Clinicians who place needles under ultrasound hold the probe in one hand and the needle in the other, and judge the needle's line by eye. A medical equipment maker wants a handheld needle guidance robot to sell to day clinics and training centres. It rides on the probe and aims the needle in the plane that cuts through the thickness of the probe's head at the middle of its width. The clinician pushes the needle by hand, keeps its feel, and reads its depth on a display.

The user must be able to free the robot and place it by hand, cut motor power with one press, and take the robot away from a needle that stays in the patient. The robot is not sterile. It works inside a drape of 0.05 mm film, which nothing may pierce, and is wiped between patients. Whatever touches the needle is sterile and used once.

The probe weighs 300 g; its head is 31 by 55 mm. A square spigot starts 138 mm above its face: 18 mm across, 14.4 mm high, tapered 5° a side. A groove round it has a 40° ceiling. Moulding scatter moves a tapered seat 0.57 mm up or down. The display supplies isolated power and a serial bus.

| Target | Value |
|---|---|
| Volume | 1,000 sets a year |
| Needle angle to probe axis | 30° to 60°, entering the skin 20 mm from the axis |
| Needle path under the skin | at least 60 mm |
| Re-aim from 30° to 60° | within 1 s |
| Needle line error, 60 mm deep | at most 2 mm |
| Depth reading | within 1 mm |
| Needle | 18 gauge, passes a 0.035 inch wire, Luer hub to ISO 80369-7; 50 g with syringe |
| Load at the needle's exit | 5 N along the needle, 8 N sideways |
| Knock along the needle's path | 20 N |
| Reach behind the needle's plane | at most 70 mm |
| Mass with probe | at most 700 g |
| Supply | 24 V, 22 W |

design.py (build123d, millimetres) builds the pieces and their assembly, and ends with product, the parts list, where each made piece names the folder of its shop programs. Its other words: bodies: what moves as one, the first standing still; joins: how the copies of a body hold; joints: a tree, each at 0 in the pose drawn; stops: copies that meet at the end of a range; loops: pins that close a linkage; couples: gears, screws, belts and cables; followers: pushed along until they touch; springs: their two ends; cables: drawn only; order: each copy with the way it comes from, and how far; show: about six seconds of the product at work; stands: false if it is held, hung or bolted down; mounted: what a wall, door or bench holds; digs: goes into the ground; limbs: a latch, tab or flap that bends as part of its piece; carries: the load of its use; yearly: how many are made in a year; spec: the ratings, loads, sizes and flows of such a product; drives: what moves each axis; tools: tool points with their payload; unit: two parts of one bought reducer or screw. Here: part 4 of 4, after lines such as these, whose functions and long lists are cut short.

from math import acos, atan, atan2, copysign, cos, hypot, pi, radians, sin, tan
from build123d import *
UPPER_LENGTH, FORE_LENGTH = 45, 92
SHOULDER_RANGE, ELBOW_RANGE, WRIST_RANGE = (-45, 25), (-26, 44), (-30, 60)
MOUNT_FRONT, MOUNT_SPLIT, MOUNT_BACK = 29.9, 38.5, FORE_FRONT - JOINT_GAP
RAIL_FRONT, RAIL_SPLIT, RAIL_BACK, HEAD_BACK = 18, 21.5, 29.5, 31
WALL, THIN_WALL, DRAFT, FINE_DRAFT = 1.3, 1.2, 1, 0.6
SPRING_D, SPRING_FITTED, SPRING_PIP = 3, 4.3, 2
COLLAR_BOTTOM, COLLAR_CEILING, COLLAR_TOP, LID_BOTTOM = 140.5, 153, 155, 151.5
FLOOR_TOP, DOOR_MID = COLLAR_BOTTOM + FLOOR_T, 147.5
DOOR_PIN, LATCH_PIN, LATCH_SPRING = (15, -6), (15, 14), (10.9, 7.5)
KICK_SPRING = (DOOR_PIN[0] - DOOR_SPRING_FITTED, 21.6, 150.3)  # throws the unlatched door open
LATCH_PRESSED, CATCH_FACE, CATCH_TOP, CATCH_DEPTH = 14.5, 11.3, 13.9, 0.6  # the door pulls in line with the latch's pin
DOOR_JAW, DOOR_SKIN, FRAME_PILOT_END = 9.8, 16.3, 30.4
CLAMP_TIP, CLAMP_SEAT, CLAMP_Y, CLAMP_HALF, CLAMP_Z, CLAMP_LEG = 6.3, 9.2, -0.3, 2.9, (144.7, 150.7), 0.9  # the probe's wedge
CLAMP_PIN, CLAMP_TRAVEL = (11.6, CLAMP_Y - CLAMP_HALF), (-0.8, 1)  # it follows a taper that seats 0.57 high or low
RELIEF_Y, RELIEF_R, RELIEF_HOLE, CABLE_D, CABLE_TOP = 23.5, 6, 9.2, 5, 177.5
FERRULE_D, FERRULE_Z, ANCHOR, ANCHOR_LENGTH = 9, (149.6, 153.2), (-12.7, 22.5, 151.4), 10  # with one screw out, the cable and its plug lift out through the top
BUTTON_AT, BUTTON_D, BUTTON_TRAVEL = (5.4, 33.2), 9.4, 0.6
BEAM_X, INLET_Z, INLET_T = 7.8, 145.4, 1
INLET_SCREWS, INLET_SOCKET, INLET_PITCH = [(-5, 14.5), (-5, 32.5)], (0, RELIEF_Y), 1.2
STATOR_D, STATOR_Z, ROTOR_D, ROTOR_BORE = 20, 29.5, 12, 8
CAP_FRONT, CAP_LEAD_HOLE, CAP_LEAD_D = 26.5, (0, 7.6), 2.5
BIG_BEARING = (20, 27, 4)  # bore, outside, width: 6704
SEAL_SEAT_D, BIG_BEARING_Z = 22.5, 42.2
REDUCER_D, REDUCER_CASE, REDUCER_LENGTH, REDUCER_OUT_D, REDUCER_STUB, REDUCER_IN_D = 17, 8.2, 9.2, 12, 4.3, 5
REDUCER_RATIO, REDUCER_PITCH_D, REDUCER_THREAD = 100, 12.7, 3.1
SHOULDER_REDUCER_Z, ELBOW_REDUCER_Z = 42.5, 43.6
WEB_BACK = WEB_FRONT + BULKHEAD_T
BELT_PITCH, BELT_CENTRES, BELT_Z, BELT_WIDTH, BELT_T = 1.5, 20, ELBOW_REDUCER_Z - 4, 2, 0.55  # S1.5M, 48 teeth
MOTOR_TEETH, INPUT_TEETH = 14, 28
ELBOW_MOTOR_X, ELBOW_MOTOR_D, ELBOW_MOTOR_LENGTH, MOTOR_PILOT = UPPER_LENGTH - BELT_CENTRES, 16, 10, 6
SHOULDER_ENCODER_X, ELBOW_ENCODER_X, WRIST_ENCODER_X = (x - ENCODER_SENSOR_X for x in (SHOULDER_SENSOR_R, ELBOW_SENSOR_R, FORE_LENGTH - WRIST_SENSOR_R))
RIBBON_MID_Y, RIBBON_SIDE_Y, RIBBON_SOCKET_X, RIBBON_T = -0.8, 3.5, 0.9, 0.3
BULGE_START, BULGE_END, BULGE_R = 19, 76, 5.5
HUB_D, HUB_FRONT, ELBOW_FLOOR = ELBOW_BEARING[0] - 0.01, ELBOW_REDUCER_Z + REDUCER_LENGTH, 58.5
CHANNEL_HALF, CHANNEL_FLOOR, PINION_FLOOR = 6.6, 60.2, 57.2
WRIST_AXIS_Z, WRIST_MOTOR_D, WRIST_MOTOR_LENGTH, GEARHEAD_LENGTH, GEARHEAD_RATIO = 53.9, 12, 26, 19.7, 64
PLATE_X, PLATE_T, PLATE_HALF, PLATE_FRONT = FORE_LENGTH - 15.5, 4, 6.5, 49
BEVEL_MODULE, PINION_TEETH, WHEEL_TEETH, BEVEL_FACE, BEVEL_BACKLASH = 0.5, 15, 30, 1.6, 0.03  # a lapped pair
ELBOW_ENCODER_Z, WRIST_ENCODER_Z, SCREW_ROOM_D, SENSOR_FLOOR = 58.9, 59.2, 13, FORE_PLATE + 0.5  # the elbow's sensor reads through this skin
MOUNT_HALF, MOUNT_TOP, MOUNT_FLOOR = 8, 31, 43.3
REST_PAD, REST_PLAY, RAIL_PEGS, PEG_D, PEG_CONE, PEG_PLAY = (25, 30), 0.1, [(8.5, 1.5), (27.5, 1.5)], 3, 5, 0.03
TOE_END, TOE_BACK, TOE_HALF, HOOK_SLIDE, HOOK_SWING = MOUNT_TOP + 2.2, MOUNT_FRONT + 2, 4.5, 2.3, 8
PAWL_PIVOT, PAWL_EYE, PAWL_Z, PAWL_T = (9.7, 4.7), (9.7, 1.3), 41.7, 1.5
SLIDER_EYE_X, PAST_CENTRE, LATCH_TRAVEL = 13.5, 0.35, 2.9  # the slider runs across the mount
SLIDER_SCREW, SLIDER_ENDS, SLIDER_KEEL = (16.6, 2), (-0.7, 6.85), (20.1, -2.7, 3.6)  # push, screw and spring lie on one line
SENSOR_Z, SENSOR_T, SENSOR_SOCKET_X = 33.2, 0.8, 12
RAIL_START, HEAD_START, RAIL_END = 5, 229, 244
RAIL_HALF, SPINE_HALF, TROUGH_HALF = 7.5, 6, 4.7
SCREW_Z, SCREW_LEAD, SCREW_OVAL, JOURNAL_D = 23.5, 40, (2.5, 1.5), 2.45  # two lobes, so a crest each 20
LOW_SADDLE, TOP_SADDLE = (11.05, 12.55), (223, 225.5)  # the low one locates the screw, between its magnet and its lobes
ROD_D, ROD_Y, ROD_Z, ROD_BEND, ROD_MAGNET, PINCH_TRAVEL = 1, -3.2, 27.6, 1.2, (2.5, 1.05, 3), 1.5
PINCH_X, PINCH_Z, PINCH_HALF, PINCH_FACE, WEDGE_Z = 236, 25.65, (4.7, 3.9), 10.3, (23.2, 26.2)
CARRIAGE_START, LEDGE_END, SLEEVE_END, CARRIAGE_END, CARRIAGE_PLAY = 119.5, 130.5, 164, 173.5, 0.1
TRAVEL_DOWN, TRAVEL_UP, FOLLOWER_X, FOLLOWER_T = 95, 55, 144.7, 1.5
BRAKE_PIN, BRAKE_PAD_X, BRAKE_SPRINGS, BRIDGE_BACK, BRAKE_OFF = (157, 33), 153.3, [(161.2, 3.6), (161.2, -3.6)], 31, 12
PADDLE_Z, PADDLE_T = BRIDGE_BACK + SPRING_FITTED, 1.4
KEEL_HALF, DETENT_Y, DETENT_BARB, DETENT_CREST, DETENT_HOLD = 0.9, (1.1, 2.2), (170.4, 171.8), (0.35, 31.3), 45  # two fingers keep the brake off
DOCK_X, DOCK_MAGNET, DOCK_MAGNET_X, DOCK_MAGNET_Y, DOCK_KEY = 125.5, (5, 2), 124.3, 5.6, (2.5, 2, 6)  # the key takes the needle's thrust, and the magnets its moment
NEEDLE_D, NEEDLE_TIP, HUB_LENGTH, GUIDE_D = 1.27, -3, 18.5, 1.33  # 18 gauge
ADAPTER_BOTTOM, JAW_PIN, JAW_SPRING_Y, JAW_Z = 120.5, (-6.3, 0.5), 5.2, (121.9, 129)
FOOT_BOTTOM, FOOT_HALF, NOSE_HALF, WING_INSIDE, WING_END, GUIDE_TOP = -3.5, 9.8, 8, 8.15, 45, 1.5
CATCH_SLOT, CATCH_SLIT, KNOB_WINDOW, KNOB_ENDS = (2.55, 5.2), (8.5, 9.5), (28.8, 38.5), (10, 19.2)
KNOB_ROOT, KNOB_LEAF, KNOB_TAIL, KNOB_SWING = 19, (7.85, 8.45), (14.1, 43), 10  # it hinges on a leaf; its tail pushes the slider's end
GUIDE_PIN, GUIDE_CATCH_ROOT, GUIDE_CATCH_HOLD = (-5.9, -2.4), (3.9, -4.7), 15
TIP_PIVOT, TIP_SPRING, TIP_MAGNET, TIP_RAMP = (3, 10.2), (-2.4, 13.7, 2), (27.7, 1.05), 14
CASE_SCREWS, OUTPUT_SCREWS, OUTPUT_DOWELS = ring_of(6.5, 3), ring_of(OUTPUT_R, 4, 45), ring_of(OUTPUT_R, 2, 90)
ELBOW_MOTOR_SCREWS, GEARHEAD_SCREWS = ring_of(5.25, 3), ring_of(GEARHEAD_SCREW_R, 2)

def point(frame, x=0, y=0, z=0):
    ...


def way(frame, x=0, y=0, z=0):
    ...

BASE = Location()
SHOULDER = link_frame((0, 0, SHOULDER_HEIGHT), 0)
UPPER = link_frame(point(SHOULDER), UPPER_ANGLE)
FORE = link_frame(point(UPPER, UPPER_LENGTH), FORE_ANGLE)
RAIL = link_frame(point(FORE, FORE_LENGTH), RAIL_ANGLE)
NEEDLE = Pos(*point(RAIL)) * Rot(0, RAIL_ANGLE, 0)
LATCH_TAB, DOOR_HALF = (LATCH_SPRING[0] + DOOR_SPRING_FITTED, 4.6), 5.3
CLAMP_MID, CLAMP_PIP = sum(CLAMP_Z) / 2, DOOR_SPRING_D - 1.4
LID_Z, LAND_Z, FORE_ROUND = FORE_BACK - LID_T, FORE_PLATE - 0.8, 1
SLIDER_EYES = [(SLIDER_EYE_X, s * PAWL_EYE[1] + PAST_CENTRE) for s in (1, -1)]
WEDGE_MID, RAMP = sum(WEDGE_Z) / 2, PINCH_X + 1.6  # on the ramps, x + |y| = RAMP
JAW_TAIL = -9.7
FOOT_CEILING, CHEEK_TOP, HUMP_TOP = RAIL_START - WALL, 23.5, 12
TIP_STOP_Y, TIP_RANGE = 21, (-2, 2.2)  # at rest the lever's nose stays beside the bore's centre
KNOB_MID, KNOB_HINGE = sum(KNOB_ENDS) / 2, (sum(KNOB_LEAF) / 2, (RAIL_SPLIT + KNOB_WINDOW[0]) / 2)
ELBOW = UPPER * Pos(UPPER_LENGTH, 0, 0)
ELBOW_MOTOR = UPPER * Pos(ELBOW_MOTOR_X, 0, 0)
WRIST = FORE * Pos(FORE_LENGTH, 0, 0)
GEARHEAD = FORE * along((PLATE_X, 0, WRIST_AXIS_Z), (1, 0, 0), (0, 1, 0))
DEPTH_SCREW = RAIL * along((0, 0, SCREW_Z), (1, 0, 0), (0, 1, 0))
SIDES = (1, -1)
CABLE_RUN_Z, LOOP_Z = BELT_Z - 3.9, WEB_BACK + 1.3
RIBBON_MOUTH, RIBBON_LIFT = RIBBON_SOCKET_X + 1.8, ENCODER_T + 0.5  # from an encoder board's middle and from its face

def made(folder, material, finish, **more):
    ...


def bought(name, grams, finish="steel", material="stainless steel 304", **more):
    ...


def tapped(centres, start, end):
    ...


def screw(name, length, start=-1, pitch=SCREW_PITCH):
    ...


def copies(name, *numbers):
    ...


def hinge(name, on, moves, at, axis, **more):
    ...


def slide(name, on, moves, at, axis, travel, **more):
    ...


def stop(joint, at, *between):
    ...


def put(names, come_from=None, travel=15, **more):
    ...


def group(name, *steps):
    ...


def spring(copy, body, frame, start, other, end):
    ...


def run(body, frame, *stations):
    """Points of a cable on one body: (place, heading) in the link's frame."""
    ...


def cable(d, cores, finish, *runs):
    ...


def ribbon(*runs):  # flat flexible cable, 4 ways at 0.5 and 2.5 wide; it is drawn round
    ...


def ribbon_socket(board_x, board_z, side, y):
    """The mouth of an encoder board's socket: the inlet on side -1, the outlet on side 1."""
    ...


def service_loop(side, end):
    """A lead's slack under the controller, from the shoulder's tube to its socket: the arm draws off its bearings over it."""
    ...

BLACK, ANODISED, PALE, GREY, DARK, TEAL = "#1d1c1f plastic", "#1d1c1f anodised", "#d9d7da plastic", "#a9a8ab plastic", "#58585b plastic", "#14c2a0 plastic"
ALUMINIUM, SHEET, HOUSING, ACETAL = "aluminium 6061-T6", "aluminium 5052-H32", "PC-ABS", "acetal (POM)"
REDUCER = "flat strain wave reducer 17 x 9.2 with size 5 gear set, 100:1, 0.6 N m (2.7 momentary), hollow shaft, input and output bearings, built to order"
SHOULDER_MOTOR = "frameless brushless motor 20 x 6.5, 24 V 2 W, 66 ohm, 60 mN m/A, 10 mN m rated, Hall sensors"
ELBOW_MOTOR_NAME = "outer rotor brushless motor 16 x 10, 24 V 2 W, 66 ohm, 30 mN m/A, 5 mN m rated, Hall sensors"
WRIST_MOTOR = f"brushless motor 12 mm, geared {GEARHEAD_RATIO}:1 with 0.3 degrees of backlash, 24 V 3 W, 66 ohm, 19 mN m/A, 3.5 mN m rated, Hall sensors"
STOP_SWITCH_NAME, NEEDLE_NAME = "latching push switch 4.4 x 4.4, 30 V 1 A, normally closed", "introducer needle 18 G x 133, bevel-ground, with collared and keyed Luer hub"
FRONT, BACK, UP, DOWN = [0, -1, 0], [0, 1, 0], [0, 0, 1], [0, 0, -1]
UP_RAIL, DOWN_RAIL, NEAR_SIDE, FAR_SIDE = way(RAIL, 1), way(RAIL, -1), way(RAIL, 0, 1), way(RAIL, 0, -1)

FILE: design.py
X, Y, Z, BACK_X, BACK_Y, BACK_Z = (1, 0, 0), (0, 1, 0), (0, 0, 1), (-1, 0, 0), (0, -1, 0), (0, 0, -1)
DOOR_OPEN, JAW_OPEN, GUIDE_OPEN, GUIDE_CATCH_LIFT, CATCH_ARM_LIFT = 94, 9.5, 187, 8, 4
FORMING = -0.67  # pitch of the thread-forming screws

product = {
    "name": "Handheld ultrasound needle guidance robot",
    "yearly": 1000,
    "pieces": {
        "Probe": bought("handheld ultrasound probe, semiconductor transducer", 300, BLACK, "PC-ABS"),
        "Collar": made("collar", "PBT-GF30", BLACK),
        "Collar insert": {"bought": "INSERT M1.6x4"},
        "Collar floor": made("collar_floor", SHEET, ANODISED),
        "Collar door": made("collar_door", "PBT-GF30", BLACK),
        "Collar latch": made("collar_latch", ACETAL, BLACK),
        "Probe wedge": made("probe_wedge", ACETAL, BLACK),
        "Strain relief": made("strain_relief", "silicone", "black rubber"),
        "Cable stop": made("cable_stop", ALUMINIUM, "aluminium"),
        "Stop button": made("stop_button", HOUSING, BLACK),
        "Stop switch": bought(STOP_SWITCH_NAME, 0.2, "black plastic", "PA6"),
        "Stop plunger": bought(STOP_SWITCH_NAME, 0.02, "white plastic", "PA6"),
        "Inlet board": made("inlet_board", "FR4", "green"),
        "Shoulder shell": made("shoulder_shell", HOUSING, BLACK),
        "Shoulder frame": made("shoulder_frame", ALUMINIUM, ANODISED),
        "Shoulder stator": bought(SHOULDER_MOTOR, 9, "copper", "electrical steel M270-35A"),
        "Shoulder rotor": bought(SHOULDER_MOTOR, 3, "nickel", "magnet"),
        "Rotor shaft": made("rotor_shaft", "stainless steel 303", "steel"),
        "Motor cap": made("motor_cap", ALUMINIUM, "aluminium"),
        "Small inner ring": bought("flanged ball bearing MF85ZZ 5 x 8 x 2.5", 0.2, material="stainless steel 420"),

        "Small outer ring": bought("flanged ball bearing MF85ZZ 5 x 8 x 2.5", 0.25, material="stainless steel 420"),
        "Elbow inner ring": bought("sealed ball bearing 6701-2RS 12 x 18 x 4", 1.4, material="stainless steel 420"),
        "Elbow outer ring": bought("sealed ball bearing 6701-2RS 12 x 18 x 4", 1.7, material="stainless steel 420"),
        "Wrist inner ring": bought("ball bearing MR106ZZ 6 x 10 x 3", 0.3, material="bearing steel 100Cr6"),
        "Wrist outer ring": bought("ball bearing MR106ZZ 6 x 10 x 3", 0.4, material="bearing steel 100Cr6"),
        "Big inner ring": bought("ball bearing 6704ZZ 20 x 27 x 4", 2.7, material="stainless steel 420"),
        "Big outer ring": bought("ball bearing 6704ZZ 20 x 27 x 4", 3.2, material="stainless steel 420"),
        "Wave washer": bought("wave washer 26.8 x 24.2, 1.6 free, 25 N at 0.6", 0.2, material="stainless spring steel 301", flexible=True),
        "Reducer case": bought(REDUCER, 8.5, threads=tapped(CASE_SCREWS, 0, REDUCER_THREAD)),
        "Wave generator": bought(REDUCER, 1.9),
        "Flexspline": bought(REDUCER, 4.5, threads=tapped(OUTPUT_SCREWS, REDUCER_LENGTH, REDUCER_LENGTH - REDUCER_THREAD)),
        # The O-rings are soft, greased wipers with under 10 % of squeeze; the covers are not watertight, for the arm works inside a drape.
        "Shoulder seal": bought("O-ring 22 x 2.5, 50 Shore A, with silicone grease", 0.45, "black rubber", "rubber EPDM"),
        "Wrist seal": bought("O-ring 11 x 1, 50 Shore A, with silicone grease", 0.04, "black rubber", "rubber EPDM"),
        "Shoulder tube": bought("polyimide tube 3.2 x 2.9, 26.7 long", 0.05, "amber plastic", "PC"),
        "Elbow tube": bought("polyimide tube 3.2 x 2.9, 18.9 long", 0.03, "amber plastic", "PC"),
        "Wrist tube": bought("polyimide tube 3.2 x 2.9, 21.5 long", 0.04, "amber plastic", "PC"),
        "Arm bush": bought("polyimide tube 3.2 x 2.9, 2.1 long", 0.004, "amber plastic", "PC"),
        "Cap bush": bought("polyimide tube 2.45 x 2.2, 2.5 long", 0.003, "amber plastic", "PC"),
        "Shoulder magnet": bought("ring magnet 23 x 20 x 1, diametric, north marked", 0.7, "nickel", "magnet"),
        "Elbow magnet": bought("ring magnet 20.4 x 18.1 x 1, diametric, north marked", 0.5, "nickel", "magnet"),
        "Wrist magnet": bought("ring magnet 14 x 11.2 x 0.9, diametric, north marked", 0.37, "nickel", "magnet"),
        "Screw magnet": bought("ring magnet 5 x 2.5 x 3, diametric", 0.33, "nickel", "magnet"),
        "Rod magnet": bought("ring magnet 2.5 x 1.05 x 3, axial", 0.09, "nickel", "magnet"),
        "Park magnet": {"bought": "MAGNET 3x1"},
        "Tip magnet": {"bought": "MAGNET 3x2"},
        "Dock magnet": {"bought": "MAGNET 5x2"},
        "Upper arm": made("upper_arm", ALUMINIUM, ANODISED),
        "Arm cover": made("arm_cover", HOUSING, BLACK),
        "Belt cover": made("belt_cover", HOUSING, BLACK),
        "Controller board": made("controller_board", "FR4", "green"),
        "Encoder board": made("encoder_board", "FR4", "green"),
        "Wrist encoder board": made("wrist_encoder_board", "FR4", "green"),
        "Elbow motor": bought(ELBOW_MOTOR_NAME, 6, "copper", "electrical steel M270-35A", threads=tapped(ELBOW_MOTOR_SCREWS, 0, 3.2)),
        "Elbow rotor": bought(ELBOW_MOTOR_NAME, 4),
        "Motor pulley": bought(f"timing pulley S1.5M, {MOTOR_TEETH} teeth", 0.2, "aluminium", ALUMINIUM),
        "Input pulley": bought(f"timing pulley S1.5M, {INPUT_TEETH} teeth", 0.8, "aluminium", ALUMINIUM),
        "Belt": bought("timing belt S1.5M, 48 teeth, 2 wide", 0.15, "black rubber", "rubber CR"),
        "Forearm": made("forearm", ALUMINIUM, ANODISED),
        "Forearm lid": made("forearm_lid", SHEET, ANODISED),
        "Motor cover": made("motor_cover", HOUSING, BLACK),
        "Motor plate": made("motor_plate", ALUMINIUM, "aluminium"),
        "Wrist motor": bought(WRIST_MOTOR, 13),
        "Wrist gearhead": bought(WRIST_MOTOR, 14, threads=tapped(GEARHEAD_SCREWS, 0, -3)),
        "Gearhead shaft": bought(WRIST_MOTOR, 1.7),
        "Pinion bush": bought("oiled sintered bush 3 x 6 x 4", 0.55, "bronze", "sintered bronze"),
        "Bevel pinion": bought(f"bevel gear, module {BEVEL_MODULE}, {PINION_TEETH} teeth, hardened and lapped", 0.7, material="stainless steel 420"),
        "Bevel wheel": bought(f"bevel gear, module {BEVEL_MODULE}, {WHEEL_TEETH} teeth, hardened and lapped", 1.9, material="stainless steel 420"),
        "Wheel shim": bought("shim ring 6 x 7.5 x 0.2", 0.025),
        "Wrist shaft": made("wrist_shaft", "stainless steel 303", "steel"),
        "Wrist clip": bought("circlip DIN 471, 6 x 0.7", 0.1, material="stainless spring steel 301"),
        "Rail mount": made("rail_mount", ALUMINIUM, ANODISED),
        "Mount hood": made("mount_hood", HOUSING, BLACK),
        "Rail bumper": {"bought": "FOOT 6x2.5"},
        "Sensor board": made("sensor_board", "FR4", "green"),
        "Pawl": made("pawl", "nickel silver", "nickel"),
        "Latch link": made("latch_link", "stainless steel 304", "steel"),
        "Latch slider": made("latch_slider", ACETAL, BLACK),
        "Slider spring": made("slider_spring", "stainless steel 304", "steel"),
        "Door spring": made("door_spring", "stainless steel 304", "steel"),
        "Clamp spring": made("clamp_spring", "stainless steel 304", "steel"),
        "Light spring": made("light_spring", "stainless steel 304", "steel"),
        "Stiff spring": made("stiff_spring", "stainless steel 304", "steel"),
        "Rail front": made("rail_front", HOUSING, PALE),
        "Rail back": made("rail_back", HOUSING, PALE),
        "Depth screw": made("depth_screw", "PBT-GF30", "black plastic"),
        "Follower": made("follower", "PA6", "black plastic"),
        "Push rod": made("push_rod", "stainless steel 304", "steel"),
        "Wedge": made("wedge", "PA6", "white plastic"),
        "Pinch button": made("pinch_button", HOUSING, PALE),
        "Teal pinch button": made("pinch_button", HOUSING, TEAL),
        "Carriage front": made("carriage_front", HOUSING, PALE),
        "Carriage back": made("carriage_back", HOUSING, PALE),
        "Brake lever": made("brake_lever", HOUSING, TEAL),
        "Brake pad": {"bought": "FOOT 3x1.2"},
        "Needle adapter": made("needle_adapter", HOUSING, PALE),
        "Adapter jaw": made("adapter_jaw", ACETAL, GREY),
        "Needle": bought(NEEDLE_NAME, 0.7),
        "Needle hub": bought(NEEDLE_NAME, 0.3, "#d2a512 plastic", "PP"),
        "Foot": made("foot", HOUSING, PALE),
        "Guide insert": made("guide_insert", HOUSING, GREY),
        "Guide door": made("guide_door", ACETAL, GREY),
        "Tip lever": made("tip_lever", HOUSING, DARK),
        "Release knob": made("release_knob", "PA6", TEAL),
        "Pin": bought("knurled pin 1.5 x 10", 0.14),
        "Output dowel": {"bought": "ISO2338 2x5"},
        "Stop pin": bought("dowel pin ISO 2338, 2.5 m6 x 6, austenitic stainless A1", 0.23),  # not magnetic, for it stands beside the elbow's ring magnet
        "Door pin": bought("knurled pin 1.5 x 13", 0.18),
        "Brake pin": bought("knurled pin 1.5 x 14", 0.19),
        "Guide pin": bought("knurled pin 1.5 x 8", 0.11),
        # Every M1.6 screw goes in with thread lock.
        "Short screw": screw("countersunk screw ISO 14581 M1.6x4", 4),
        "Plate screw": screw("countersunk screw ISO 14581 M1.6x4", 4),
        "Long screw": screw("countersunk screw ISO 14581 M1.6x8", 8),
        "Belt cover screw": screw("countersunk screw ISO 14581 M1.6x6", 6),
        "Collar screw": screw("countersunk screw ISO 14581 M1.6x8", 8),
        "Hood bolt": screw("countersunk screw ISO 14581 M1.6x12", 12),
        "Floor screw": screw("thread-forming countersunk screw 1.6x6", 6, pitch=FORMING),
        "Cover screw": screw("thread-forming countersunk screw 1.6x6", 6, pitch=FORMING),
        "Frame screw": screw("thread-forming countersunk screw 1.6x8", 8, pitch=FORMING),
        "Cable screw": screw("thread-forming countersunk screw 1.6x10", ANCHOR_LENGTH, pitch=FORMING),
        "Hood screw": screw("thread-forming countersunk screw 1.6x12", 12, pitch=FORMING),
        "Shoulder screw": screw("shoulder screw 2 x 1.7, M1.6", 2.5, 0),
        "Gearhead screw": {"bought": "ISO4762 M1.6x6"},
        "Board screw": {"bought": "TAPPING 1.7x5"},
    },
    "bodies": {
        "base": ["Collar-1"],
        "collar door": ["Collar door-1", "Door pin-1", *copies("Pin", 1, 2), "Door spring-1", "Clamp spring-1"],
        "probe wedge": ["Probe wedge-1"],
        "collar latch": ["Collar latch-1"],
        "stop button": ["Stop button-1", "Stop plunger-1"],
        "shoulder rotor": ["Shoulder rotor-1", "Rotor shaft-1", "Small inner ring-1", "Wave generator-1"],
        "upper arm": ["Upper arm-1", "Flexspline-1", *copies("Output dowel", 1, 2), "Shoulder tube-1", *copies("Big outer ring", 1, 2), "Wave washer-1", *copies("Short screw", *range(4, 14)), "Encoder board-1", "Controller board-1", "Arm cover-1",
                      *copies("Long screw", 1, 2, 3, 4), "Belt cover-1", *copies("Belt cover screw", 1, 2), "Arm bush-1", "Elbow motor-1", "Belt-1", "Reducer case-2", "Elbow outer ring-1", "Elbow magnet-1", *copies("Stop pin", 1, 2)],
        "elbow rotor": ["Elbow rotor-1", "Motor pulley-1"],
        "elbow input": ["Wave generator-2", "Input pulley-1"],
        "forearm": ["Forearm-1", "Flexspline-2", *copies("Output dowel", 3, 4), "Elbow tube-1", "Elbow inner ring-1", *copies("Long screw", 5, 6, 7, 8), "Encoder board-2", "Wrist encoder board-1", *copies("Forearm lid", 1, 2), "Motor cover-1",
                    "Cover screw-1", "Motor plate-1", "Pinion bush-1", "Wrist motor-1", "Wrist gearhead-1", *copies("Gearhead screw", 1, 2), *copies("Plate screw", 1, 2), *copies("Wrist outer ring", 1, 2), "Wrist seal-1"],
        "wrist pinion": ["Gearhead shaft-1", "Bevel pinion-1"],
        "rail": ["Rail mount-1", "Wrist shaft-1", "Bevel wheel-1", *copies("Wheel shim", 1, 2), "Wrist clip-1", "Wrist magnet-1", "Wrist tube-1", *copies("Wrist inner ring", 1, 2), "Mount hood-1", *copies("Hood screw", 1, 2), "Hood bolt-1",
                 "Rail bumper-1", "Sensor board-1", "Slider spring-1", *copies("Shoulder screw", 1, 2, 3), "Rail front-1", "Rail back-1", *copies("Light spring", 1, 2), "Park magnet-1", "Foot-1", "Release knob-1", "Guide insert-1",
                 "Guide pin-1"],
        "latch slider": ["Latch slider-1"],
        "near pawl": ["Pawl-1"], "far pawl": ["Pawl-2"], "near link": ["Latch link-1"], "far link": ["Latch link-2"],
        "depth screw": ["Depth screw-1", "Screw magnet-1"],
        "push rod": ["Push rod-1", "Rod magnet-1", "Wedge-1"],
        "near button": ["Pinch button-1"], "far button": ["Teal pinch button-1"],
        "carriage": ["Carriage front-1", "Carriage back-1", "Follower-1", "Park magnet-2", "Brake pin-1", *copies("Stiff spring", 1, 2, 3), *copies("Dock magnet", 1, 2, 3, 4), "Needle adapter-1", "Pin-3"],
        "needle": ["Needle-1", "Needle hub-1"],
        "brake lever": ["Brake lever-1", *copies("Brake pad", 1, 2)],
        "adapter jaw": ["Adapter jaw-1"],
        "guide door": ["Guide door-1"],
        "tip lever": ["Tip lever-1", "Tip magnet-1"],
    },
    # glue is retaining compound on shafts and rings, peelable tape under lids and boards, and adhesive elsewhere
    # weld is ultrasonic; the energy directors are drawn as moulded, so they reach into the seats on which they melt down
    "joins": [
        *[[name, "Collar door-1", "press"] for name in ("Door pin-1", "Pin-1", "Pin-2")], ["Strain relief-1", "Collar-1", "press"], ["Strain relief-1", "Cable stop-1", "glue"],
        ["Stop button-1", "Stop plunger-1", "press"], ["Stop switch-1", "Inlet board-1", "solder"], *[[name, "Collar-1", "press"] for name in copies("Collar insert", 1, 2, 3, 4)],
        ["Shoulder stator-1", "Shoulder frame-1", "glue"], ["Motor cap-1", "Shoulder frame-1", "glue"], ["Small outer ring-1", "Motor cap-1", "press"],
        ["Shoulder rotor-1", "Rotor shaft-1", "glue"], ["Wave generator-1", "Rotor shaft-1", "glue"], ["Cap bush-1", "Motor cap-1", "glue"],
        *[[f"Big inner ring-{n}", "Shoulder frame-1", "press"] for n in (1, 2)], ["Elbow outer ring-1", "Upper arm-1", "press"], ["Pinion bush-1", "Motor plate-1", "press"],
        ["Shoulder magnet-1", "Shoulder frame-1", "glue"], ["Encoder board-1", "Upper arm-1", "glue"], ["Arm bush-1", "Upper arm-1", "glue"], ["Elbow magnet-1", "Upper arm-1", "glue"],
        *[[f"Output dowel-{n}", f"Flexspline-{(n + 1) // 2}", "press"] for n in (1, 2, 3, 4)], ["Rail bumper-1", "Mount hood-1", "glue"],
        *[[name, "Upper arm-1", "press"] for name in copies("Stop pin", 1, 2)],
        ["Shoulder tube-1", "Flexspline-1", "glue"], ["Elbow tube-1", "Flexspline-2", "glue"], ["Motor pulley-1", "Elbow rotor-1", "glue"], ["Input pulley-1", "Wave generator-2", "glue"],
        *[[name, "Forearm-1", "glue"] for name in ("Encoder board-2", "Wrist encoder board-1", "Forearm lid-1", "Forearm lid-2")],
        *[[f"Wrist outer ring-{n}", "Forearm-1", "press"] for n in (1, 2)], *[[f"Wrist inner ring-{n}", "Wrist shaft-1", "glue"] for n in (1, 2)],  # bonded under a preload
        ["Bevel pinion-1", "Gearhead shaft-1", "glue"], ["Bevel wheel-1", "Wrist shaft-1", "glue"], ["Wrist clip-1", "Wrist shaft-1", "snap"], ["Wrist magnet-1", "Bevel wheel-1", "glue"],
        ["Wrist shaft-1", "Rail mount-1", "press"], ["Wrist shaft-1", "Rail mount-1", "glue"],  # a light press that centres it; the flat on its head takes the torque
        ["Wrist tube-1", "Wrist shaft-1", "glue"], ["Sensor board-1", "Mount hood-1", "glue"], ["Release knob-1", "Foot-1", "glue"], ["Rod magnet-1", "Push rod-1", "glue"],
        ["Rail front-1", "Rail back-1", "weld"], ["Foot-1", "Rail back-1", "glue"], ["Foot-1", "Rail front-1", "glue"], ["Guide insert-1", "Foot-1", "glue"], ["Guide pin-1", "Foot-1", "press"],
        ["Screw magnet-1", "Depth screw-1", "glue"], ["Park magnet-1", "Rail front-1", "glue"], ["Park magnet-2", "Carriage front-1", "glue"], ["Tip magnet-1", "Tip lever-1", "glue"],
        ["Push rod-1", "Wedge-1", "glue"], ["Carriage front-1", "Carriage back-1", "weld"], ["Follower-1", "Carriage front-1", "glue"], ["Brake pin-1", "Carriage back-1", "press"],
        *[[f"Brake pad-{n}", "Brake lever-1", "glue"] for n in (1, 2)],
        *[[f"Dock magnet-{n}", "Carriage front-1", "glue"] for n in (1, 2)], *[[f"Dock magnet-{n}", "Needle adapter-1", "glue"] for n in (3, 4)],
        ["Dock magnet-1", "Dock magnet-3", "magnet"], ["Dock magnet-2", "Dock magnet-4", "magnet"], ["Pin-3", "Needle adapter-1", "press"],
    ],
    # The controller keeps shoulder and elbow from the pairs of angles that would bring the foot against the probe.
    "joints": [
        hinge("shoulder", "base", "upper arm", point(SHOULDER, z=BIG_BEARING_Z + BIG_BEARING[2]), BACK, range=list(SHOULDER_RANGE)),
        hinge("elbow", "upper arm", "forearm", point(ELBOW, z=HUB_FRONT), BACK, range=list(ELBOW_RANGE)),
        hinge("wrist", "forearm", "rail", point(WRIST, z=WRIST_AXIS_Z), BACK, range=list(WRIST_RANGE)),
        slide("insertion", "rail", "carriage", point(RAIL, FOLLOWER_X, 0, RAIL_SPLIT), DOWN_RAIL, [-TRAVEL_UP, TRAVEL_DOWN], after={"brake": BRAKE_OFF}, holds_by=["Brake pad-1", "Rail back-1"]),
        hinge("shoulder rotor", "base", "shoulder rotor", point(SHOULDER, z=STATOR_Z), BACK),
        hinge("elbow input", "upper arm", "elbow input", point(ELBOW, z=ELBOW_REDUCER_Z), BACK),
        hinge("elbow rotor", "upper arm", "elbow rotor", point(ELBOW_MOTOR, z=ELBOW_REDUCER_Z), BACK),
        hinge("wrist pinion", "forearm", "wrist pinion", point(GEARHEAD), way(FORE, 1)),
        hinge("depth screw", "rail", "depth screw", point(DEPTH_SCREW, z=FOLLOWER_X), UP_RAIL),
        hinge("brake", "carriage", "brake lever", point(RAIL, BRAKE_PIN[0], 0, BRAKE_PIN[1]), NEAR_SIDE, range=[0, BRAKE_OFF]),
        hinge("jaw", "carriage", "adapter jaw", point(NEEDLE, *JAW_PIN, DOCK_X), DOWN_RAIL, range=[0, JAW_OPEN]),
        slide("needle", "carriage", "needle", point(NEEDLE, z=DOCK_X), UP_RAIL, [0, LEDGE_END - NEEDLE_TIP], after={"jaw": JAW_OPEN}, comes_out=True, holds_by=["Adapter jaw-1", "Needle hub-1"]),
        hinge("guide door", "rail", "guide door", point(NEEDLE, *GUIDE_PIN), DOWN_RAIL, range=[0, GUIDE_OPEN], holds_by=["Guide door-1", "Guide insert-1"]),
        hinge("tip lever", "rail", "tip lever", point(NEEDLE, *TIP_PIVOT, TIP_SPRING[2]), DOWN_RAIL, range=list(TIP_RANGE)),
        slide("near button", "rail", "near button", point(RAIL, PINCH_X, RAIL_HALF, PINCH_Z), FAR_SIDE, [0, PINCH_TRAVEL]),
        slide("far button", "rail", "far button", point(RAIL, PINCH_X, -RAIL_HALF, PINCH_Z), NEAR_SIDE, [0, PINCH_TRAVEL]),
        slide("push rod", "rail", "push rod", point(RAIL, HEAD_START, 0, WEDGE_MID), DOWN_RAIL, [0, PINCH_TRAVEL]),
        slide("latch", "rail", "latch slider", point(RAIL, *SLIDER_SCREW, PAWL_Z), FAR_SIDE, [0, LATCH_TRAVEL]),
        *[hinge(f"{side} pawl", "rail", f"{side} pawl", point(RAIL, PAWL_PIVOT[0], s * PAWL_PIVOT[1], PAWL_Z), BACK) for side, s in zip(("near", "far"), SIDES)],
        *[hinge(f"{side} link", "latch slider", f"{side} link", point(RAIL, *eye, PAWL_Z), BACK) for side, eye in zip(("near", "far"), SLIDER_EYES)],
        hinge("collar door", "base", "collar door", [*DOOR_PIN, DOOR_MID], DOWN, range=[0, DOOR_OPEN], after={"collar latch": LATCH_PRESSED}, holds_by=["Collar latch-1", "Collar-1"]),
        hinge("collar latch", "collar door", "collar latch", [*LATCH_PIN, DOOR_MID], DOWN, range=[0, LATCH_PRESSED]),
        slide("probe wedge", "collar door", "probe wedge", [DOOR_JAW, CLAMP_Y, CLAMP_MID], list(BACK_X), list(CLAMP_TRAVEL)),
        slide("stop button", "base", "stop button", [*BUTTON_AT, COLLAR_TOP], DOWN, [0, BUTTON_TRAVEL], holds_by=["Stop plunger-1", "Stop switch-1"]),
    ],
    "limbs": [
        {"name": "release flap", "of": "Release knob-1", "box": [[0, KNOB_HINGE[1], 0], [15, WING_END, CHEEK_TOP]], "at": point(NEEDLE, *KNOB_HINGE, KNOB_MID), "axis": UP_RAIL, "range": [0, KNOB_SWING]},
        *[{"name": f"{side} catch arm", "of": "Foot-1", "box": [[min(7 * s, 12 * s), RAIL_BACK + 0.2, FOOT_BOTTOM - 1], [max(7 * s, 12 * s), WING_END + 1, sum(CATCH_SLIT) / 2]],
           "at": point(NEEDLE, s * (WING_INSIDE + FOOT_HALF) / 2, RAIL_BACK + 0.2), "axis": way(RAIL, -s), "range": [0, CATCH_ARM_LIFT]} for side, s in zip(("near", "far"), SIDES)],
        {"name": "guide catch", "of": "Guide door-1", "box": [[2.55, GUIDE_CATCH_ROOT[1] + 0.1, FOOT_BOTTOM - 1], [5, 3, RAIL_START]], "at": point(NEEDLE, *GUIDE_CATCH_ROOT), "axis": DOWN_RAIL, "range": [0, GUIDE_CATCH_LIFT]},
        *[{"name": f"{side} detent", "of": "Carriage back-1", "box": [[SLEEVE_END + 0.1, min(0.1 * s, 3 * s), RAIL_BACK], [CARRIAGE_END, max(0.1 * s, 3 * s), PADDLE_Z]],
           "at": point(RAIL, SLEEVE_END, s * sum(DETENT_Y) / 2, BRIDGE_BACK), "axis": [0, s, 0], "range": [0, 6]} for side, s in zip(("near", "far"), SIDES)],
    ],
    "stops": [
        stop("insertion", -TRAVEL_UP, "Carriage front-1", "Rail front-1"), stop("insertion", TRAVEL_DOWN, "Carriage front-1", "Rail front-1"),
        stop("brake", 0, "Brake pad-1", "Rail back-1"), stop("brake", BRAKE_OFF, "Brake lever-1", "Carriage back-1"),
        stop("needle", 0, "Needle hub-1", "Needle adapter-1"), stop("jaw", 0, "Adapter jaw-1", "Needle-1"), stop("jaw", JAW_OPEN, "Adapter jaw-1", "Needle adapter-1"),
        stop("guide door", 0, "Guide door-1", "Guide insert-1"), stop("guide door", GUIDE_OPEN, "Guide door-1", "Foot-1"),
        *[stop("tip lever", angle, "Tip lever-1", "Guide insert-1") for angle in TIP_RANGE],
        *[stop(joint, at, name, "Rail back-1") for joint, name in (("near button", "Pinch button-1"), ("far button", "Teal pinch button-1")) for at in (0, PINCH_TRAVEL)],
        stop("push rod", 0, "Wedge-1", "Pinch button-1"), stop("push rod", PINCH_TRAVEL, "Wedge-1", "Rail back-1"),
        *[stop("latch", at, "Latch slider-1", "Shoulder screw-3") for at in (0, LATCH_TRAVEL)],
        stop("collar door", 0, "Collar door-1", "Collar-1"), stop("collar door", DOOR_OPEN, "Collar door-1", "Collar-1"),
        *[stop("collar latch", at, "Collar latch-1", "Collar door-1") for at in (0, LATCH_PRESSED)],
        *[stop("probe wedge", at, "Probe wedge-1", "Pin-2") for at in CLAMP_TRAVEL],
        stop("stop button", 0, "Stop plunger-1", "Stop switch-1"), stop("stop button", BUTTON_TRAVEL, "Stop button-1", "Collar-1"),
    ],
    "loops": [{"between": [f"{side} link", f"{side} pawl"], "at": point(RAIL, PAWL_EYE[0], s * PAWL_EYE[1], PAWL_Z), "axis": BACK} for side, s in zip(("near", "far"), SIDES)],
    "couples": [
        {"follows": "shoulder rotor", "drive": "shoulder", "ratio": -REDUCER_RATIO, "between": ["Wave generator-1", "Flexspline-1"], "unit": True},
        {"follows": "elbow input", "drive": "elbow", "ratio": -REDUCER_RATIO, "between": ["Wave generator-2", "Flexspline-2"], "unit": True},
        {"follows": "elbow rotor", "drive": "elbow input", "between": ["Motor pulley-1", "Input pulley-1"], "belt": "Belt-1"},
        {"follows": "wrist pinion", "drive": "wrist", "ratio": WHEEL_TEETH / PINION_TEETH, "between": ["Bevel pinion-1", "Bevel wheel-1"]},
        {"follows": "depth screw", "drive": "insertion", "ratio": 360 / SCREW_LEAD, "between": ["Depth screw-1", "Follower-1"], "starts": 2},
    ],
    "followers": [
        {"joint": "push rod", "between": ["Wedge-1", "Pinch button-1", "Teal pinch button-1"], "toward": -1},
        {"joint": "latch", "between": ["Latch slider-1", "release flap"], "toward": -1},
        {"joint": "tip lever", "between": ["Tip lever-1", "Needle-1"], "toward": 1},
        {"joint": "probe wedge", "between": ["Probe wedge-1", "Probe-1"], "toward": 1},
        {"joint": "guide catch", "between": ["guide catch", "Guide insert-1"], "toward": -1},
        *[{"joint": f"{side} detent", "between": [f"{side} detent", "Brake lever-1"], "toward": -1} for side in ("near", "far")],
    ],
    "springs": [
        spring("Door spring-1", "collar door", BASE, (*LATCH_SPRING, DOOR_MID), "collar latch", (LATCH_TAB[0], LATCH_SPRING[1], DOOR_MID)),
        spring("Door spring-2", "base", BASE, KICK_SPRING, "collar door", (DOOR_PIN[0], *KICK_SPRING[1:])),
        spring("Clamp spring-1", "collar door", BASE, (DOOR_SKIN, CLAMP_Y, CLAMP_MID), "probe wedge", (CLAMP_SEAT, CLAMP_Y, CLAMP_MID)),
        spring("Light spring-1", "rail", RAIL, (TOP_SADDLE[1], 0, WEDGE_MID), "push rod", (TOP_SADDLE[1] + SPRING_FITTED, 0, WEDGE_MID)),
        spring("Light spring-2", "rail", NEEDLE, TIP_SPRING, "tip lever", (TIP_SPRING[0] + SPRING_FITTED, *TIP_SPRING[1:])),
        *[spring(f"Stiff spring-{n}", "carriage", RAIL, (*seat, BRIDGE_BACK), "brake lever", (*seat, PADDLE_Z)) for n, seat in enumerate(BRAKE_SPRINGS, 1)],
        spring("Stiff spring-3", "carriage", NEEDLE, (JAW_TAIL + SPRING_FITTED, JAW_SPRING_Y, sum(JAW_Z) / 2), "adapter jaw", (JAW_TAIL, JAW_SPRING_Y, sum(JAW_Z) / 2)),
        spring("Slider spring-1", "rail", RAIL, (SLIDER_SCREW[0], WALL - MOUNT_HALF, PAWL_Z), "latch slider", (SLIDER_SCREW[0], SLIDER_ENDS[0], PAWL_Z)),
    ],
    # Rated, and peak at 0.3 A: shoulder 10 and 18 mN m x 100 x 0.65, less 0.03 N m for its wiper; elbow 5 and 9 mN m x 2 x 0.95 x 100 x 0.65;
    # wrist 3.5 and 5.7 mN m x 64 x 0.73 x 2 x 0.95
    "drives": [
        {"joint": "shoulder", "by": ["Shoulder stator-1", "Shoulder rotor-1"], "rated": 0.6, "peak": 1.1, "speed": 60, "brake": False},
        {"joint": "elbow", "by": ["Elbow motor-1", "Elbow rotor-1"], "rated": 0.6, "peak": 1.1, "speed": 60, "brake": False},
        {"joint": "wrist", "by": ["Wrist gearhead-1", "Gearhead shaft-1"], "rated": 0.3, "peak": 0.5, "speed": 90, "brake": False},
    ],
    "tools": [{"on": "Guide insert-1", "at": point(NEEDLE), "payload_kg": 0.05}],
    # Rails: 24 V, 22 W from the isolated supply at the display, by the robot's cable to the self-resetting 1 A fuse on the inlet board; the controller caps the total at 0.91 A.
    #   Motor rail, 24 V, 0.88 A at most: through the stop switch, past a clamp for hand guiding, by the trunk lead to the controller's three STSPIN830 bridges (1.5 A each).
    #   Logic rail, 24 V, 0.03 A: by the trunk lead to the controller's step-down module; its 3.3 V, 0.1 A feeds Hall sensors, encoders and sensor board.
    # Stop: the controller reads the motor rail, and the rail's fall clears a latch that holds the bridges asleep. Releasing the stop starts nothing:
    #   only a command from the display sets the latch again, and the arm then takes the angles at which it stands as its targets.
    # Each motor (0.17 to 0.19 A rated, 0.3 A peak, 0.36 A if stalled unchopped): three phases and three Hall sensors by its lead to controller socket J2, J3 or J4.
    # Shoulder encoder: I2C ribbon to J5. Elbow encoder, wrist encoder and sensor board (screw angle, tip magnet, rod magnet): one I2C chain of ribbons from J6, on five addresses.
    # Nothing is soldered or crimped in the arm. The ribbons pass the 2.9 tubes as they are, and plug in at both ends. Trunk and motor leads are crimped and tested
    #   beforehand; their bare contacts pass the tubes one by one, then click into the plug's housing, and can be released from it again.
    # RS-485 to the display runs in the trunk lead and the robot's cable. There are no brakes and no fans.
    "cables": [
        # Robot's cable, its four cores in a loop to their socket under the ferrule, and the trunk lead from the inlet board to the controller
        cable(CABLE_D, 4, "black rubber", run("base", BASE, ((0, RELIEF_Y, CABLE_TOP), BACK_Z), ((0, RELIEF_Y, FERRULE_Z[0]), BACK_Z))),
        *[cable(0.6, 1, "grey rubber", run("base", BASE, ((0.7 * pin, RELIEF_Y, FERRULE_Z[0]), BACK_Z), ((0.8 * pin, RELIEF_Y - 1.4, INLET_Z + 3.2), BACK_Y), ((pin, RELIEF_Y - 6, INLET_Z + 3.5), (0, -1, 0.2)),
                                           ((INLET_PITCH * pin, RELIEF_Y - 9.5, INLET_Z + 4.7), BACK_Y), ((INLET_PITCH * pin, RELIEF_Y - 11, INLET_Z + 3.2), BACK_Z), ((INLET_PITCH * pin, RELIEF_Y - 9.5, INLET_Z + 1.7), Y),
                                           ((INLET_PITCH * pin, INLET_SOCKET[1] - 2.2, INLET_Z + 1.7), Y))) for pin in (-1.5, -0.5, 0.5, 1.5)],
        cable(1.4, 5, "grey rubber", run("base", SHOULDER, ((11, 1.5, 17.2), Z), ((6.8, 0.7, 22), BACK_X), ((4.4, 0.7, 22), BACK_X), ((0, 0.7, 26.4), Z), ((0, 0.7, 44), Z)), service_loop(-1, (0.3, -5.6, 58.5))),
        # Shoulder motor and encoder
        cable(1.2, 8, "black rubber", run("base", SHOULDER, ((*CAP_LEAD_HOLE, STATOR_Z), BACK_Z), ((*CAP_LEAD_HOLE, 25.9), BACK_Z), ((0, 3.4, 21.7), BACK_Y), ((0, -0.8, 25.9), Z), ((0, -0.8, 44), Z)),
              service_loop(1, (0.7, 4.9, 58))),
        ribbon(run("upper arm", UPPER, ((-5.1, 0, 57.5), X), ((-1, 0, 59), X), ((2.4, -0.4, 56.5), BACK_Z), ((4.5, RIBBON_MID_Y, LOOP_Z), X), ribbon_socket(SHOULDER_ENCODER_X, WEB_BACK, -1, RIBBON_MID_Y))),
        # Elbow motor, wrist motor, and the sensor chain to elbow, wrist and rail mount
        cable(1.2, 8, "black rubber", run("upper arm", UPPER, ((ELBOW_MOTOR_X + 2, 7.8, ELBOW_REDUCER_Z + 2), (0.3, 0.5, 1)), ((28, 8.8, 54), Z), ((27.5, 8, 57.3), (0, -0.7, 0.7)), ((27, 4.7, 58), BACK_Y))),
        cable(1.2, 8, "black rubber", run("upper arm", UPPER, ((15.8, 5.9, 58), X), ((18.8, 2.5, 59.6), BACK_Y), ((18.8, -2, 59.6), BACK_Y), ((21.2, -4.4, 59.6), X), ((23.6, -2, 59.7), Y), ((23.8, 5, 59.7), Y),
                                          ((25.8, 9.5, 55), BACK_Z), ((25.8, 9.5, BELT_Z), BACK_Z), ((29.5, 7.2, CABLE_RUN_Z), (0.92, -0.39, 0)), ((40.7, 1.3, CABLE_RUN_Z), (0.92, -0.39, 0)),
                                          ((44.3, 0, BELT_Z), Z), ((44.3, 0, 46), Z)),
              run("forearm", FORE, ((-0.2, -0.7, 57.4), Z), ((2, -3.2, 60.2), (1, -0.8, 0)), ((7, -4.6, 60.4), X), ((16, -4.4, 60.4), X), ((22.8, -4.2, 59.2), (1, 0, -0.35)), ((30.8, -4.2, 56), X))),
        ribbon(run("upper arm", UPPER, ((25.8, -3.7, 57.5), Y), ((25.8, 1.3, 59.9), Y), ((26.2, 6.6, 59.9), (0.2, 1, 0)), ((27.1, 10.2, 56), BACK_Z), ((27.1, 10.2, BELT_Z), BACK_Z),
                   ((30, 8.6, CABLE_RUN_Z + 0.2), (0.9, -0.44, 0)), ((42, 2.2, CABLE_RUN_Z + 0.2), (0.9, -0.44, 0)), ((45.6, 0, BELT_Z), Z), ((45.6, 0, 46), Z)),
               run("forearm", FORE, ((0.5, 0.2, 57.6), Z), ((3, -0.4, 60.4), X), ribbon_socket(ELBOW_ENCODER_X, ELBOW_ENCODER_Z, -1, RIBBON_MID_Y))),
        ribbon(run("forearm", FORE, ribbon_socket(ELBOW_ENCODER_X, ELBOW_ENCODER_Z, 1, RIBBON_SIDE_Y), *[((x, RIBBON_SIDE_Y, CHANNEL_FLOOR - RIBBON_T), X) for x in (BULGE_START + 3, PLATE_X - 3.5)],
                   ribbon_socket(WRIST_ENCODER_X, WRIST_ENCODER_Z, -1, RIBBON_SIDE_Y))),
        ribbon(run("forearm", FORE, ribbon_socket(WRIST_ENCODER_X, WRIST_ENCODER_Z, 1, RIBBON_MID_Y), ((FORE_LENGTH - 1.5, 0, LID_Z - 0.4), X), ((FORE_LENGTH, 0, LID_Z - 1.9), BACK_Z)),
               run("rail", RAIL, ((0, 0, 44), BACK_Z), ((0, 0, MOUNT_SPLIT - 1), BACK_Z), ((SENSOR_SOCKET_X - 1.8, 0, SENSOR_Z + RIBBON_LIFT), X))),
    ],
    "order": [
        put("Shoulder frame-1"),
        group("shoulder reducer", put(["Reducer case-1", "Wave generator-1", "Flexspline-1"]), put(copies("Output dowel", 1, 2), BACK, 5)),
        put("@shoulder reducer", BACK, 15),
        put(copies("Short screw", 1, 2, 3), FRONT, 20),
        group("rotor", put("Rotor shaft-1"), put("Shoulder rotor-1", FRONT, 12)),
        put("Shoulder stator-1", FRONT, 12), put("@rotor", FRONT, 16),
        group("motor cap", put("Motor cap-1"), put(["Small inner ring-1", "Small outer ring-1"], BACK, 5), put("Cap bush-1", FRONT, 4)),
        put("@motor cap", FRONT, 6), put("Shoulder tube-1", BACK, 28),  # the motor's lead and the trunk lead are threaded before the shell goes on
        put("Shoulder shell-1", FRONT, 22), put(copies("Frame screw", 1, 2), BACK, 22),
        group("inlet", put("Inlet board-1"), put(["Stop switch-1", "Stop plunger-1"], UP, 5)),
        group("door", put("Collar door-1"), put("Clamp spring-1", [-1, 0, 0], 9), put("Probe wedge-1", [-1, 0, 0], 8), put("Door spring-1", [1, 0, 0], 8), put("Collar latch-1", path=[[0, 0.05, 0], [9, 0, 0]]),
              put(["Door pin-1", "Pin-1", "Pin-2"], DOWN, 14)),
        group("collar", put("Collar-1"), put(copies("Collar insert", 1, 2, 3, 4), BACK, 8), put("@inlet", DOWN, 16),
              put(copies("Board screw", 1, 2), DOWN, 12), put("Stop button-1", UP, 6), put("Door spring-2", [1, 0, 0], 9), put("@door", DOWN, 15), put("Collar floor-1", DOWN, 5),
              put(copies("Floor screw", 1, 2, 3, 4), DOWN, 8)),
        put("@collar", FRONT, 25), put(copies("Collar screw", 1, 2, 3, 4), BACK, 22),
        put("Shoulder seal-1", BACK, 14), put(["Big inner ring-1", "Big outer ring-1"], BACK, 12), put(["Big inner ring-2", "Big outer ring-2"], BACK, 8), put("Shoulder magnet-1", BACK, 4),
        group("elbow reducer", put(["Reducer case-2", "Wave generator-2", "Flexspline-2"]), put(copies("Output dowel", 3, 4), BACK, 5)),

        group("upper arm", put("Upper arm-1"), put(copies("Stop pin", 1, 2), BACK, 6), put("@elbow reducer", BACK, 18), put(["Elbow motor-1", "Elbow rotor-1"], BACK, 18),
              put(copies("Short screw", *range(8, 14)), FRONT, 10), put(["Motor pulley-1", "Input pulley-1", "Arm bush-1"], FRONT, 6),
              put("Belt-1", in_place="wound"),  # endless: it is laid over the pulleys with the motor slid in, which is then drawn back and screwed tight
              put(["Elbow inner ring-1", "Elbow outer ring-1"], BACK, 6), put("Elbow magnet-1", BACK, 4), put("Wave washer-1", FRONT, 14)),
        put("@upper arm", BACK, 15), put(copies("Short screw", 4, 5, 6, 7), BACK, 10), put("Encoder board-1", BACK, 6),
        group("hood", put("Mount hood-1"), put("Sensor board-1", BACK, 9), put("Rail bumper-1", FRONT, 4)),  # its ribbon is plugged in, and goes up the wrist's tube as the hood goes on
        group("slider", put("Latch slider-1"), put("Slider spring-1", FAR_SIDE, 4)),
        group("mount", put("Rail mount-1"), put("Wrist shaft-1", FRONT, 24), put("Wrist tube-1", BACK, 23), put(copies("Latch link", 1, 2), FRONT, 8), put("Pawl-1", FRONT, 6), put("Pawl-2", FRONT, 6),
              put("@slider", FRONT, 7), put(copies("Shoulder screw", 1, 2, 3), FRONT, 8), put("@hood", FRONT, 8), put(copies("Hood screw", 1, 2), BACK, 14), put("Hood bolt-1", FRONT, 14)),
        group("motor plate", put("Motor plate-1"), put("Pinion bush-1", way(FORE, 1), 5)),
        group("gearmotor", put(["Wrist motor-1", "Wrist gearhead-1", "Gearhead shaft-1"]), put("@motor plate", way(FORE, 1), 12), put(copies("Gearhead screw", 1, 2), way(FORE, 1), 12), put("Bevel pinion-1", way(FORE, 1), 6)),
        group("forearm", put("Forearm-1"), put(["Wrist inner ring-1", "Wrist outer ring-1"], FRONT, 5), put(["Wrist inner ring-2", "Wrist outer ring-2"], BACK, 11), put("@gearmotor", FRONT, 16),
              put(copies("Plate screw", 1, 2), BACK, 8), put("Motor cover-1", FRONT, 16), put("Cover screw-1", BACK, 8), put("Wrist seal-1", FRONT, 3),
              put("@mount", FRONT, 18), put("Wheel shim-1", BACK, 8), put("Bevel wheel-1", BACK, 8), put("Wheel shim-2", BACK, 5), put("Wrist clip-1", BACK, 5), put("Wrist magnet-1", BACK, 5),
              put(["Encoder board-2", "Wrist encoder board-1"], BACK, 5), put("Forearm lid-2", BACK, 3)),
        put("@forearm", BACK, 35), put(copies("Long screw", 5, 6, 7, 8), BACK, 13), put("Elbow tube-1", BACK, 24),
        # The wrist motor's lead and the ribbon go down the elbow's tube, across the open belt bay and up its bush; then both covers close.
        put("Forearm lid-1", BACK, 3), put("Belt cover-1", FRONT, 4), put(copies("Belt cover screw", 1, 2), FRONT, 8),
        put("Controller board-1", BACK, 8), put("Arm cover-1", BACK, 8), put(copies("Long screw", 1, 2, 3, 4), BACK, 10),
        group("cable end", put("Cable stop-1"), put("Strain relief-1", UP, 5)),
        put("@cable end", UP, 8), put("Cable screw-1", [-1, 0, 0], 16),  # the robot's cable, plugged in through the top
        group("screw", put("Depth screw-1"), put("Follower-1", UP_RAIL, 82, lead=SCREW_LEAD, at=point(DEPTH_SCREW)), put("Screw magnet-1", DOWN_RAIL, 5)),
        group("rod", put("Push rod-1"), put("Rod magnet-1", DOWN_RAIL, 5)),
        group("wedge", put("Wedge-1"), put("Light spring-1", DOWN_RAIL, 5)),
        group("rail front", put("Rail front-1"), put("Park magnet-1", BACK, 6)),
        group("carriage front", put("Carriage front-1"), put("Park magnet-2", BACK, 6), put(copies("Dock magnet", 1, 2), FRONT, 4)),
        group("brake", put("Brake lever-1"), put(copies("Brake pad", 1, 2), FRONT, 3)),
        group("carriage back", put("Carriage back-1"), put(copies("Stiff spring", 1, 2), BACK, 6), put("@brake", BACK, 8), put("Brake pin-1", NEAR_SIDE, 16)),
        group("tip lever", put("Tip lever-1"), put("Tip magnet-1", BACK, 3), put("Light spring-2", FAR_SIDE, 3)),
        group("guide", put("Guide insert-1"), put("Guide door-1", UP_RAIL, 10), put("@tip lever", UP_RAIL, 7)),
        group("foot", put("Foot-1"), put("@guide", DOWN_RAIL, 10), put("Guide pin-1", UP_RAIL, 10), put("Release knob-1", FAR_SIDE, 5)),
        group("disposable", put("Rail back-1"), put("@rod", FRONT, 14), put("@screw", FRONT, 9), put("@wedge", FRONT, 8), put(["Pinch button-1", "Teal pinch button-1"], FRONT, 11),
              put("@rail front", FRONT, 11), put("@carriage front", FRONT, 8), put("@carriage back", BACK, 13), put("@foot", DOWN_RAIL, 22)),
        put("Probe-1", DOWN, 15),  # with the door open
        # The rail comes tilted, slides down onto the toe, and is swung home; its catch arms spring over the shut pawls.
        put("@disposable", turn={"at": point(RAIL, REST_PAD[1], 0, RAIL_BACK), "axis": FAR_SIDE, "angle": HOOK_SWING}, path=[way(RAIL, HOOK_SLIDE), way(RAIL, z=-20)]),
        group("adapter", put("Needle adapter-1"), put(copies("Dock magnet", 3, 4), BACK, 4), put("Stiff spring-3", FAR_SIDE, 6), put("Adapter jaw-1", path=[way(NEEDLE, -1.15), way(NEEDLE, y=-16)]), put("Pin-3", UP_RAIL, 12)),
        put("@adapter", FRONT, 8), put(["Needle-1", "Needle hub-1"], UP_RAIL, 136),  # the hub's collar ramps the jaw open and snaps under its lip
    ],
    "show": [
        {"move": {"brake": BRAKE_OFF, "near button": PINCH_TRAVEL, "far button": PINCH_TRAVEL}, "seconds": 0.3},
        {"move": {"shoulder": -28, "elbow": -14, "wrist": 58}, "seconds": 1.4},
        {"move": {"shoulder": -14, "elbow": 8, "wrist": -6, "near button": 0, "far button": 0}, "seconds": 1.2},
        {"move": {"shoulder": 0, "elbow": 0, "wrist": 0}, "seconds": 0.8},
        {"move": {"insertion": 85}, "seconds": 1.4},
        {"move": {"insertion": 0}, "seconds": 1},
        {"move": {"brake": 0}, "seconds": 0.2},
    ],
    "carries": [{"on": ["Guide insert-1"], "newtons": 5, "way": DOWN_RAIL}],
    "stands": False,
    "mounted": ["Probe-1"],  # a hand holds it
    "digs": ["Needle-1"],
    "spec": {"grams": 630, "volts": 24, "watts": 22, "loads": [{"on": "Foot-1", "newtons": 8, "way": FRONT}, {"joint": "insertion", "newtons": 20}],
             "flows": [{"of": "saline", "bar": 1, "in": point(NEEDLE, z=LEDGE_END + HUB_LENGTH - 1), "out": point(NEEDLE, z=GUIDE_TOP), "bore": 0.9}]},  # the needle passes a 0.035 inch guide wire
}
